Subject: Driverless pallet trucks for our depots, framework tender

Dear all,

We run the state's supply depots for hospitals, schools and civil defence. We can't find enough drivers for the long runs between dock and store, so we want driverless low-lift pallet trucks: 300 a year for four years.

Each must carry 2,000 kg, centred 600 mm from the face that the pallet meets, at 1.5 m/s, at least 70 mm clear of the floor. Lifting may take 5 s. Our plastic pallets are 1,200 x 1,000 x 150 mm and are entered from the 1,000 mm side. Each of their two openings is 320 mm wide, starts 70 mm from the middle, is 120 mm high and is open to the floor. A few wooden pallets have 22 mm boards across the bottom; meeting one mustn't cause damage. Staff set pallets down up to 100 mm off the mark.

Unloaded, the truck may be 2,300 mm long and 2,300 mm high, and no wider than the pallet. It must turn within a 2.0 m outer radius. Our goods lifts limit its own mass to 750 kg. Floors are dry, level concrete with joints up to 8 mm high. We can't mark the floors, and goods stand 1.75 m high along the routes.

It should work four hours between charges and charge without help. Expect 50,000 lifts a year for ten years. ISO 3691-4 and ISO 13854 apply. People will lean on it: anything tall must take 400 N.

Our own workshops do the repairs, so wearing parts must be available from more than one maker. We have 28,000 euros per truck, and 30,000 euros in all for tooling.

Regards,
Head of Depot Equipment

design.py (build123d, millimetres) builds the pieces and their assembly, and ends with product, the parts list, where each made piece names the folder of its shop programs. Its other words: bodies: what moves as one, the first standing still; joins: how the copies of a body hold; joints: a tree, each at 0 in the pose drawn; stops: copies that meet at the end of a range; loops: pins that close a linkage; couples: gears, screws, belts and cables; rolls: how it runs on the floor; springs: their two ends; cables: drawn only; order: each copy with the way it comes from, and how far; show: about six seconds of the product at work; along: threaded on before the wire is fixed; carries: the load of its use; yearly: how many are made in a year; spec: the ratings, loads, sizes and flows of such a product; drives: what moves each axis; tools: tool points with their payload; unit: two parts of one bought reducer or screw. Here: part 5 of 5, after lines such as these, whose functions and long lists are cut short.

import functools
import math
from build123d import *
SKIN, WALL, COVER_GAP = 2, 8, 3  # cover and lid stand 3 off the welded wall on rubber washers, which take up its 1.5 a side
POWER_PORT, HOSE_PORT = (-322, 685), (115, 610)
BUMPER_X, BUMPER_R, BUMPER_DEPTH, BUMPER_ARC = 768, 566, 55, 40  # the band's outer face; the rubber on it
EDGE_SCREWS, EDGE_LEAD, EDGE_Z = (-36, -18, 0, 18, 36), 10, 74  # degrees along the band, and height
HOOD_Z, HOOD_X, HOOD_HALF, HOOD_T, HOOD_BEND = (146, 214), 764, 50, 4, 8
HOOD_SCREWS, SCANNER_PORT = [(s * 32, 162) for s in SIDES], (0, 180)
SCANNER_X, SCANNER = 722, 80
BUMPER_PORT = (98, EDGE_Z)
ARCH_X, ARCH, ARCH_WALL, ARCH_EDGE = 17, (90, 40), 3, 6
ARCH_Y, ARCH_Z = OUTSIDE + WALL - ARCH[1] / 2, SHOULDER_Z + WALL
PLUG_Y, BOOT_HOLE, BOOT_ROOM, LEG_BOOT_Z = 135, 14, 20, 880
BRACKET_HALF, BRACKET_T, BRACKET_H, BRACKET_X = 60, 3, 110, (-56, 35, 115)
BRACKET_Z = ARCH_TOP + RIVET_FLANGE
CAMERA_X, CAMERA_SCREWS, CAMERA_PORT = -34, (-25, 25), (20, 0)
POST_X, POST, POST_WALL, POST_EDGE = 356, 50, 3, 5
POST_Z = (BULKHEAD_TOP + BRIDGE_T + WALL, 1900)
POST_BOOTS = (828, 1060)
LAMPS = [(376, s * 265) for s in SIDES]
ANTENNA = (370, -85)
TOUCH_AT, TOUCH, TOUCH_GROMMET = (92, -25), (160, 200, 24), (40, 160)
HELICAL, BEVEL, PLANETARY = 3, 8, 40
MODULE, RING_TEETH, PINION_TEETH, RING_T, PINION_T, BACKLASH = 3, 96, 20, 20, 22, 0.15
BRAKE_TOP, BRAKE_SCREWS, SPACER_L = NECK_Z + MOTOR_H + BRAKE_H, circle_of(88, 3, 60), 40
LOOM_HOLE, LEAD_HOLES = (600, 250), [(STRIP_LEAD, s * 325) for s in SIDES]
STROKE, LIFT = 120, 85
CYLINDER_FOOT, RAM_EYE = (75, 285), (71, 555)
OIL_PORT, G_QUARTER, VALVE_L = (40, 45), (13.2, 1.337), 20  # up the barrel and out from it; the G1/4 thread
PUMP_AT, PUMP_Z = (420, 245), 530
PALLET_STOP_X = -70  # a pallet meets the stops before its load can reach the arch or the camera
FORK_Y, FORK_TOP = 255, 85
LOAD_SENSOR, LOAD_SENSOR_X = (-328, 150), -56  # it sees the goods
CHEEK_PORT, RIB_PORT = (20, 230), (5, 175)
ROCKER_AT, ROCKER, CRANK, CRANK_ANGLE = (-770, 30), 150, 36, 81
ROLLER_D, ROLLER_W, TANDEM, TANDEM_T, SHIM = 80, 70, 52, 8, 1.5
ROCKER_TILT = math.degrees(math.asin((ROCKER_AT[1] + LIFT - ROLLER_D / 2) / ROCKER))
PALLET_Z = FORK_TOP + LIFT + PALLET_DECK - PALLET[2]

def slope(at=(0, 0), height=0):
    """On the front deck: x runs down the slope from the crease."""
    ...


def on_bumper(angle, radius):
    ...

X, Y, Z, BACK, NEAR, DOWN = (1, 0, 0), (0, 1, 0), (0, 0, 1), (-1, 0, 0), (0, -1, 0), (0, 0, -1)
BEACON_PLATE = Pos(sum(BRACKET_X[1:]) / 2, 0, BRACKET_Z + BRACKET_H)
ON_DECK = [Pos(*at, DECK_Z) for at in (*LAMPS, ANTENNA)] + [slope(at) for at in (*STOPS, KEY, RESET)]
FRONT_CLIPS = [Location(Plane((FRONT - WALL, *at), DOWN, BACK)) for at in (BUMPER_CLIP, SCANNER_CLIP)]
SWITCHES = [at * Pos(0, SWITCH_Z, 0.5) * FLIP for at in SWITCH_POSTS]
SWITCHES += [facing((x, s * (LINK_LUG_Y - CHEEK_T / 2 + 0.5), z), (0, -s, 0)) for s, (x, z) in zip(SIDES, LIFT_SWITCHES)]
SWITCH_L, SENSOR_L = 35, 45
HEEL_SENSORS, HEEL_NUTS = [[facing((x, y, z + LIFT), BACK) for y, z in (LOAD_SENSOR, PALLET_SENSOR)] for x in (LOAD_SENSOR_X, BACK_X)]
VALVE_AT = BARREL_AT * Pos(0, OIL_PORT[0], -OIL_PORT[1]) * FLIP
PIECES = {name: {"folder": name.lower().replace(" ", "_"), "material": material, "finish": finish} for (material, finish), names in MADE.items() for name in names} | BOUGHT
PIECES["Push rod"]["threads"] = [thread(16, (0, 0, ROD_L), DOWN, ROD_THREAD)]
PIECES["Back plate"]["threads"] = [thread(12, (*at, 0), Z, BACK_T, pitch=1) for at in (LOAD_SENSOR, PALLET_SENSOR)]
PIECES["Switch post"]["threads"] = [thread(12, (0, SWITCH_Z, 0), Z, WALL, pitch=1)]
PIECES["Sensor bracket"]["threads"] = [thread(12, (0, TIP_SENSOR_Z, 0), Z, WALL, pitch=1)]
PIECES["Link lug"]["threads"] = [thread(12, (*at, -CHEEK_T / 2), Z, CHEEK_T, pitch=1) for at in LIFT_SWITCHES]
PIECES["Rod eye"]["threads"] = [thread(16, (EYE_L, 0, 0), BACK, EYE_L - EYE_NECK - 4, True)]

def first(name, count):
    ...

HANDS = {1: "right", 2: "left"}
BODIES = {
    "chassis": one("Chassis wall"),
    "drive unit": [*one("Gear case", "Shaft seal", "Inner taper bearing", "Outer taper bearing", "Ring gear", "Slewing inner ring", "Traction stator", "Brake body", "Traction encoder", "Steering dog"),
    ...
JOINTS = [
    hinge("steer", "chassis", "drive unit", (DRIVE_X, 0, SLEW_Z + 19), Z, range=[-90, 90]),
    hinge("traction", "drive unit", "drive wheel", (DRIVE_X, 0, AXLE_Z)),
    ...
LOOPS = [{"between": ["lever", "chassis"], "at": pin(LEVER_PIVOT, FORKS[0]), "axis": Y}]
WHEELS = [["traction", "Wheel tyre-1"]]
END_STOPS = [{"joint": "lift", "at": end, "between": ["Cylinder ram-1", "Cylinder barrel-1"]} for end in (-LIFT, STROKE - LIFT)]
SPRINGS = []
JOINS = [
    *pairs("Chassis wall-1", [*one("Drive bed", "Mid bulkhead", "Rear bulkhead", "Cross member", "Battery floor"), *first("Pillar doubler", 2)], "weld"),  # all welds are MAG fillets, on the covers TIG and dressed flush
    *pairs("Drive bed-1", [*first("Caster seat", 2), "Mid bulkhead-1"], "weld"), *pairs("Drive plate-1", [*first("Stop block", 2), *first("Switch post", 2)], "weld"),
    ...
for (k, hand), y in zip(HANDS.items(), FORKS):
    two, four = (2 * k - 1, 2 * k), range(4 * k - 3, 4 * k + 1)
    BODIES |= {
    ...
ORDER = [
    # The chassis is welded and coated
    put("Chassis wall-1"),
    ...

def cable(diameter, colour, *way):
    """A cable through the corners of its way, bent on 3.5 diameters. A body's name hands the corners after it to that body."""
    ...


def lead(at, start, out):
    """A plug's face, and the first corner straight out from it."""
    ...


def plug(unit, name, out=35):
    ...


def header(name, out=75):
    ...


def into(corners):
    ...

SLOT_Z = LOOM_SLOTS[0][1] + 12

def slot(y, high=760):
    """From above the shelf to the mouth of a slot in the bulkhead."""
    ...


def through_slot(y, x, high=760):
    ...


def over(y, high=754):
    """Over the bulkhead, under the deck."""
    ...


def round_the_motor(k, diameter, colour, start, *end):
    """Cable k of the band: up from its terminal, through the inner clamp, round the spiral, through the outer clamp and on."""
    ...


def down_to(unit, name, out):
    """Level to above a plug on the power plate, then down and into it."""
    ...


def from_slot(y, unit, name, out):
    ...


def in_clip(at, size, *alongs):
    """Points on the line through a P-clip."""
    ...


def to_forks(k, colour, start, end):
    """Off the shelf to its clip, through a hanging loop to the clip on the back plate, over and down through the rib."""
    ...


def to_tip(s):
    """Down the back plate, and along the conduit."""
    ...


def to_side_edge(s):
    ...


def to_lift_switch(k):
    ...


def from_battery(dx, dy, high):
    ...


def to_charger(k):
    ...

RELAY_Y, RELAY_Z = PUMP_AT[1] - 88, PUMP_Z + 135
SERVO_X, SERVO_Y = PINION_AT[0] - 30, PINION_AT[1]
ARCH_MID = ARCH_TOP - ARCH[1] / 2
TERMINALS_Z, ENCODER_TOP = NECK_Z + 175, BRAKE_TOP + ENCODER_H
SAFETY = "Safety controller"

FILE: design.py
# Rail 1: battery 48 V (120 A, 240 A for 30 s), 200 A fuse and main contactor, on 35 mm2 (11 across); all returns meet on the return bar. Both poles are free of the chassis.
#   Traction drive, 40 A and 100 A peak, on 35 mm2. It feeds the motor by three single cores of 10 mm2 (7 across, 65 A each), and its brake and encoder.
#   Steering drive, 11 A and 30 A peak, behind 20 A on 6 mm2. It feeds the servo on 3 x 1.5 mm2, and reads its encoder and both steering switches.
#   Pump motor, 35 A, behind 40 A on 10 mm2.
#   With rail 2's 5 A that is 91 A with everything running, and 170 A with every peak at once.
#   The precharge relay fills the drives through 33 ohms before the contactor closes.
#   The truck charges itself by the contact plate on its left wall, 40 A on 16 mm2; the pads are dead until the battery closes its charging port.
#   The charger itself stands at the station: the plate is only two copper pads on an insulator, and loses about 2 W.
# Rail 2: battery 48 V, 10 A fuse, isolated converter 24 V 10 A, which the key switches on. It feeds the computer, the safety controller, the radio, the output board
#   and the logic of both drives, so that encoders and CANopen stay alive through every stop.
#   Computer: both drives and the battery (charge, temperature, warnings) on CAN; lidar, camera, touch panel and radio on powered Ethernet; the output board;
#     the pallet sensor on IO-Link: 14 means that the pallet is home against the stops, and more than 120 that none is aboard.
#   Safety controller, inputs: both stop buttons, reset, scanner, bumper, side edges, both tip sensors, the second channels of the traction and steering encoders,
#     the pump motor's thermal switch and the contactor's mirror contact. Outputs: safe torque off of each drive, contactor, precharge, and the feed of pump relay and lowering valve.
#     It switches the scanner's fields by speed and steering angle, and allows 0.3 m/s forks first (80 to stop).
#     Where a flank swings over floor that the scanner hasn't just cleared, it allows the wheel 0.3 m/s up to 10 degrees of steering and 0.15 m/s beyond. Controller and brake,
#     which is switched on its DC side, take 60 ms; laden, the flank then runs on 12 at most at any angle, of the 14 that a side edge gives after it switches.
#     Scanner or tip sensor: the drives brake on a watched ramp, then torque off and the brake closes at rest; the contactor stays shut.
#     Stop button, bumper, edge, overspeed or a hot pump: torque off and brake at once, and the contactor opens until reset. The check valve holds the forks.
#   Output board: lamps, beacon, pump relay and lowering valve; both lift switches and the load sensor.
# Every lead of the red cover ends in a plug on the shelf, under the lid, and comes away with the cover.
CABLES = [
    # Rail 1
    cable(11, "red", *from_battery(-7, 3, POWER_PORT[1] + 7), (400, POWER_PORT[0], POWER_PORT[1] + 7), (495, -335, POWER_PORT[1] + 7), (495, -335, 470), *into(plug("Fuse holder", "battery", 99))),
    cable(11, "black", *from_battery(6, 3, POWER_PORT[1] - 7), (425, POWER_PORT[0], POWER_PORT[1] - 7), (425, POWER_PORT[0], 385), *into(plug("Return bar", "battery", 44))),
    cable(11, "red", *plug("Fuse holder", "main", 66), *into(plug("Contactor", "in", 46))),
    cable(11, "red", *plug("Contactor", "out", 62), *into(plug("Traction drive", "plus", 67))),
    cable(11, "black", *plug("Traction drive", "minus", 40), *into(plug("Return bar", "traction", 70))),
    cable(6, "red", *plug("Contactor", "out", 22), *into(plug("Steering fuse", "in", 44))),
    cable(6, "red", *plug("Steering fuse", "out", 40), (428, -110, 470), (426, -170, 470), *into(plug("Steering drive", "plus", 30))),
    cable(6, "black", *plug("Return bar", "steering", 36), (418, -190, 428), *into(plug("Steering drive", "minus", 24))),
    cable(7, "red", *plug("Contactor", "out", 30), (420, -60, 505), *into(plug("Pump fuse", "in", 34))),
    cable(7, "red", *plug("Pump fuse", "out", 28), (406, RELAY_Y + 15, 470), (406, RELAY_Y + 15, RELAY_Z - 25)),
    cable(7, "black", *plug("Return bar", "pump", 38), (419, RELAY_Y + 15, 440), (419, RELAY_Y + 15, RELAY_Z - 25)),
    cable(4, "red", *plug("Contactor", "in", 18), (428, -95, 440), *into(plug("Precharge", "in", 28))),
    cable(4, "red", *plug("Contactor", "out", 16), (432, -100, 480), *into(plug("Precharge", "out", 20))),
    cable(9, "red", *to_charger(0)), cable(9, "black", *to_charger(1)),
    # Motors
    *(round_the_motor(k, 7, "orange", (68, 2 - 10 * k, TERMINALS_Z), *down_to("Traction drive", phase, 31)) for k, phase in enumerate("UVW")),
    round_the_motor(3, 5, "black", (38, -20, BRAKE_TOP), *down_to("Traction drive", "brake", 31)),
    round_the_motor(4, 6, "green", (10, -14, ENCODER_TOP), *down_to("Traction drive", "encoder", 31)),
    round_the_motor(5, 6, "yellow", (-6, -14, ENCODER_TOP), (350, -150, SLOT_Z), *into(slot(-150, 766)), *into(plug(SAFETY, "speed", 37))),
    cable(8, "orange", *plug("Steering drive", "motor", 110), (515, SERVO_Y, 488), (SERVO_X, SERVO_Y, 488)),
    cable(6, "green", *plug("Steering drive", "encoder", 125), (525, SERVO_Y, 562), (SERVO_X + 3, SERVO_Y, 562)),
    cable(6, "yellow", (SERVO_X + 3, SERVO_Y, 574), (535, SERVO_Y, 574), (510, -162, SLOT_Z), *into(slot(-162, 774)), *into(plug(SAFETY, "angle", 45))),
    cable(4, "grey", *plug("Steering drive", "right switch", 85), *into(lead(SWITCHES[0], -SWITCH_L, -45))),
    cable(4, "grey", *plug("Steering drive", "left switch", 55), (505, -215, 432), (440, -90, 428), (410, -40, 445), (430, 165, 415), *into(lead(SWITCHES[1], -SWITCH_L, -16))),
    # Rail 2
    cable(5, "red", *plug("Fuse holder", "controls", 120), (516, -250, 600), (500, -174, SLOT_Z), *into(slot(-174, 790)), *into(plug("Converter", "plus", 83))),
    cable(5, "black", *from_battery(-12, -14, 796), *into(plug("Converter", "minus", 89))),
    cable(5, "red", *plug("Converter", "key", 76), (262, -200, 783), *over(-215, 766), (470, -215, 740), *into(lead(ON_DECK[5], -28, -22))),
    cable(5, "red", *plug("Converter", "computer", 60), (175, -110, 775), *into(plug("Computer", "supply", 45))),
    cable(5, "red", *plug("Converter", "safety", 48), *into(plug(SAFETY, "supply", 24))),
    cable(5, "red", *plug("Converter", "board"), *into(header("supply"))),
    cable(5, "red", *plug("Converter", "radio", 60), *into(plug("Radio", "supply", 70))),
    cable(5, "red", *plug("Converter", "traction", 71), *from_slot(-234, "Traction drive", "logic", 58)),
    cable(5, "red", *plug("Converter", "steering", 80), *from_slot(-254, "Steering drive", "logic", 84)),
    # Safety
    cable(5, "yellow", *plug(SAFETY, "traction off", 24), *from_slot(-210, "Traction drive", "torque off", 44)),
    cable(5, "yellow", *plug(SAFETY, "steering off", 32), *from_slot(-198, "Steering drive", "torque off", 92)),
    cable(5, "yellow", *plug(SAFETY, "contactor", 24), *through_slot(-60, 361, 753), (361, -60, 560), (440, -105, 530), *into(plug("Contactor", "coil", 36))),
    cable(4, "yellow", *plug(SAFETY, "precharge", 20), *through_slot(-30, 358, 749), (358, -30, 560), (396, -14, 520), *into(plug("Precharge", "control", 18))),
    cable(4, "yellow", *plug(SAFETY, "pump heat", 38), *over(172), (432, 172, 754), (432, 172, RELAY_Z + 25)),

    cable(5, "yellow", *plug(SAFETY, "board", 35), *into(header("safety", 95))),
    cable(5, "yellow", *plug(SAFETY, "right stop", 45), *over(-245), (440, -280, 715), *into(lead(ON_DECK[3], -36, -28))),
    cable(5, "yellow", *plug(SAFETY, "left stop", 45), *over(235), (440, 270, 720), *into(lead(ON_DECK[4], -36, -22))),
    cable(4, "yellow", *plug(SAFETY, "reset", 38), *over(-185), (500, -235, 712), (540, -275, 680), *into(lead(ON_DECK[6], -28, -30))),
    cable(6, "yellow", *plug(SAFETY, "scanner", 52), *over(85), (440, 110, 725), (560, 160, 712), (LOOM_HOLE[0] - 6, LOOM_HOLE[1], 620), (LOOM_HOLE[0] - 6, LOOM_HOLE[1], 260),
          *in_clip(FRONT_CLIPS[1], 6, -90, 20), (644, 35, SCANNER_PORT[1]), (644, *SCANNER_PORT), (SCANNER_X - SCANNER / 2, *SCANNER_PORT)),
    cable(4, "yellow", *plug(SAFETY, "bumper", 59), *over(97), (436, 122, 727), (565, 172, 718), (LOOM_HOLE[0] + 6, LOOM_HOLE[1], 620), (LOOM_HOLE[0] + 6, LOOM_HOLE[1], 240),
          *in_clip(FRONT_CLIPS[0], 4, -40, 40), (642, BUMPER_PORT[0], 110), (642, *BUMPER_PORT), (730, 93, BUMPER_PORT[1]), on_bumper(EDGE_LEAD, BUMPER_R).position),
    cable(4, "yellow", *plug(SAFETY, "right edge", 18), *to_side_edge(-1)),
    cable(4, "yellow", *plug(SAFETY, "left edge", 30), *to_side_edge(1)),
    to_forks(1, "yellow", plug(SAFETY, "right tip", 22), to_tip(-1)),
    to_forks(2, "yellow", [*plug(SAFETY, "left tip", 18), (135, 60, 745)], to_tip(1)),
    # Data
    cable(5, "violet", *from_battery(2, -14, 745), *into(plug("Computer", "battery", 26))),
    cable(5, "violet", *plug("Computer", "drives", 36), *from_slot(-222, "Traction drive", "bus in", 44)),
    cable(5, "violet", *plug("Traction drive", "bus out", 22), *into(plug("Steering drive", "bus", 37))),
    cable(5, "blue", *plug("Computer", "safety", 36), *into(plug(SAFETY, "computer", 30))),
    cable(5, "blue", *plug("Computer", "radio", 68), *into(plug("Radio", "computer", 90))),
    cable(6, "grey", *plug("Computer", "board", 45), (205, -120, 793), (206, 60, 793), *into(header("computer", 110))),
    cable(6, "blue", *plug("Computer", "lidar", 50), *through_slot(0, POST_X + 10, 769), (POST_X + 10, 0, POST_Z[1] - 60), (POST_X, 0, POST_Z[1] - 20), (POST_X, 0, POST_Z[1] + WALL)),
    cable(5, "black", *plug("Computer", "camera", 58), *through_slot(-7, POST_X, 777), (POST_X, 0, POST_BOOTS[0]), (280, 0, POST_BOOTS[0]), (220, -15, 810), (125, 0, 808), (135, 140, 808), (290, 190, 808),
          (285, 300, 808), (170, 335, 809), (100, ARCH_Y, 790), (100, ARCH_Y, LEG_BOOT_Z), (ARCH_X, ARCH_Y, LEG_BOOT_Z), (ARCH_X, ARCH_Y, 1120), (ARCH_X, ARCH_Y - 70, ARCH_MID),
          (*CAMERA_PORT, ARCH_MID), (*CAMERA_PORT, BRACKET_Z + 17), (CAMERA_X + 20, 0, BRACKET_Z + 17)),
    cable(5, "black", *plug("Computer", "touch panel", 72), (240, 100, 791), *over(150)[:1], slope(TOUCH_GROMMET, -36).position, *(slope(at, high).position for at, high in (
        (TOUCH_GROMMET, 36), ((20, 250), 20), ((50, 335), 20), ((150, 320), 40), ((160, 230), 14), ((120, 150), 12), ((120, TOUCH_AT[1] + TOUCH[1] / 2), 12)))),
    cable(4, "black", *plug("Radio", "antenna", 100), (275, -40, 797), (310, ANTENNA[1], 768), *into(lead(ON_DECK[2], -16, -19))),
    # Output board
    cable(5, "black", *header("beacon", 90), *through_slot(7, POST_X), (POST_X, 0, POST_BOOTS[1]), (312, 0, POST_BOOTS[1]), (290, 0, 1100), *into(lead(BEACON_PLATE, BRACKET_T - 20, -68))),
    cable(4, "grey", *header("right lamp", 118), (250, -200, 785), *over(-LAMPS[1][1])[:1], *into(lead(ON_DECK[0], -20, -29))),
    cable(4, "grey", *header("left lamp", 88), *over(LAMPS[1][1])[:1], *into(lead(ON_DECK[1], -20, -29))),
    cable(5, "grey", *header("power unit", 88), *through_slot(136, 365), (395, 140, 625), (480, 150, 600), (560, 230, 570), (560, PUMP_AT[1] + 20, PUMP_Z), (PUMP_AT[0] + 105, PUMP_AT[1] + 20, PUMP_Z)),
    cable(4, "grey", *header("power unit", 70), *through_slot(146, 355)[1:], (385, 135, 712), (420, 135, 712), (420, 135, RELAY_Z + 16), (420, RELAY_Y, RELAY_Z + 16)),
    cable(4, "grey", *header("lowered", 125), (200, -260, 790), *to_lift_switch(0)),
    cable(4, "grey", *header("raised", 80), *to_lift_switch(1)),
    to_forks(0, "grey", [*header("load", 70), (128, 90, 740)], [(CHEEK_PORT[0], y, CHEEK_PORT[1] + LIFT) for y in (-RIB_PORT[1], LOAD_SENSOR[0])] + into(lead(HEEL_SENSORS[0], -SENSOR_L, -31))),
    to_forks(3, "grey", [*plug("Computer", "pallet", 44), (135, -110, 757), (135, 190, 757)], [(20, 150, 290), (20, 0, 250), *into(lead(HEEL_SENSORS[1], -SENSOR_L, -31))]),
    cable(12, "black", (PUMP_AT[0] + 20, PUMP_AT[1] - 71, PUMP_Z), (PUMP_AT[0] + 20, HOSE_PORT[0], PUMP_Z), (PUMP_AT[0] + 20, *HOSE_PORT), (CYLINDER_FOOT[0], *HOSE_PORT),
          (CYLINDER_FOOT[0], HOSE_PORT[0], CYLINDER_FOOT[1] + OIL_PORT[0]), "barrel", (VALVE_AT * Pos(0, 0, VALVE_L)).position),
]


def lifted(by):
    tilt = math.degrees(math.asin((ROCKER_AT[1] + LIFT + by - ROLLER_D / 2) / ROCKER)) - ROCKER_TILT
    return {"lift": by, **{f"{hand} tandem": tilt for hand in HANDS.values()}}


def lifting(start, end, seconds, steps=4):
    return [{"move": lifted(start + (end - start) * k / steps), "seconds": seconds / steps, "steady": True} for k in range(1, steps + 1)]


PAYLOAD, LOAD_CENTRE = 2000, 600
product = {
    "name": "Driverless low-lift pallet truck",
    "yearly": 300,
    "pieces": PIECES,
    "bodies": BODIES,
    "joins": JOINS,
    "joints": JOINTS,
    "loops": LOOPS,
    "stops": END_STOPS,
    "springs": SPRINGS,
    "couples": [
        {"follows": "layshaft", "drive": "traction", "ratio": -BEVEL, "between": ["Layshaft-1", "Wheel shaft-1"], "unit": True},
        {"follows": "traction rotor", "drive": "layshaft", "ratio": -HELICAL, "between": ["Input shaft-1", "Layshaft-1"], "unit": True},
        {"follows": "steering pinion", "drive": "steer", "ratio": -RING_TEETH / PINION_TEETH, "between": ["Steering pinion-1", "Ring gear-1"]},
        {"follows": "steering rotor", "drive": "steering pinion", "ratio": PLANETARY, "between": ["Steering rotor-1", "Steering shaft-1"], "unit": True},
    ],
    "drives": [
        {"joint": "traction", "by": ["Traction stator-1", "Traction rotor-1"], "rated": 105, "peak": 260, "speed": 750, "brake": True},  # 4.8 N m x 24 x 0.92; 1.5 m/s
        {"joint": "steer", "by": ["Steering stator-1", "Steering rotor-1"], "rated": 215, "peak": 430, "speed": 90},  # 1.27 N m x 192 x 0.88
        # 125 bar, and the relief's 130, which lifts 110% of the payload; upward only: weight lowers it, and its brake is the check valve
        {"joint": "lift", "by": ["Cylinder barrel-1", "Cylinder ram-1"], "rated": 24500, "peak": 25500, "speed": 32, "brake": True},
    ],
    "tools": [{"on": "Back plate-1", "at": [PALLET_STOP_X - LOAD_CENTRE, 0, FORK_TOP + LIFT], "payload_kg": PAYLOAD}],
    "rolls": {"along": X, "wheels": WHEELS, "driven_by": "traction"},
    "carries": [{"on": first("Fork", 2), "newtons": round(PAYLOAD * 9.81)}],
    "cables": CABLES,
    "order": ORDER,
    "show": [
        *lifting(0, -PALLET_Z, 0.8),
        *lifting(-PALLET_Z, STROKE - LIFT, 1.5),
        {"move": {"traction": 400}, "seconds": 2},
        {"move": {"steer": 60}, "seconds": 0.8},
        {"move": {"steer": -60}, "seconds": 1.2},
        {"move": {"steer": 0}, "seconds": 0.6},
        *lifting(STROKE - LIFT, -PALLET_Z, 1.2),
    ],
    "spec": {
        "grams": 640000,
        "volts": 48, "watts": 3300,
        "loads": [  # a hand's full force, and a knock on the bumper at creep speed
            {"on": "Post-1", "newtons": 400, "way": Y, "at": [POST_X, 0, 1500]},
            {"on": "Arch-1", "newtons": 400, "way": X, "at": [ARCH_X, 0, ARCH_MID]},
            {"on": "Scanner hood-1", "newtons": 400, "way": DOWN, "at": [SCANNER_X, 0, HOOD_Z[1]]},
            {"on": "Bumper band-1", "newtons": 1000, "way": BACK, "at": [BUMPER_X, 0, EDGE_Z]},
        ],
    },
}
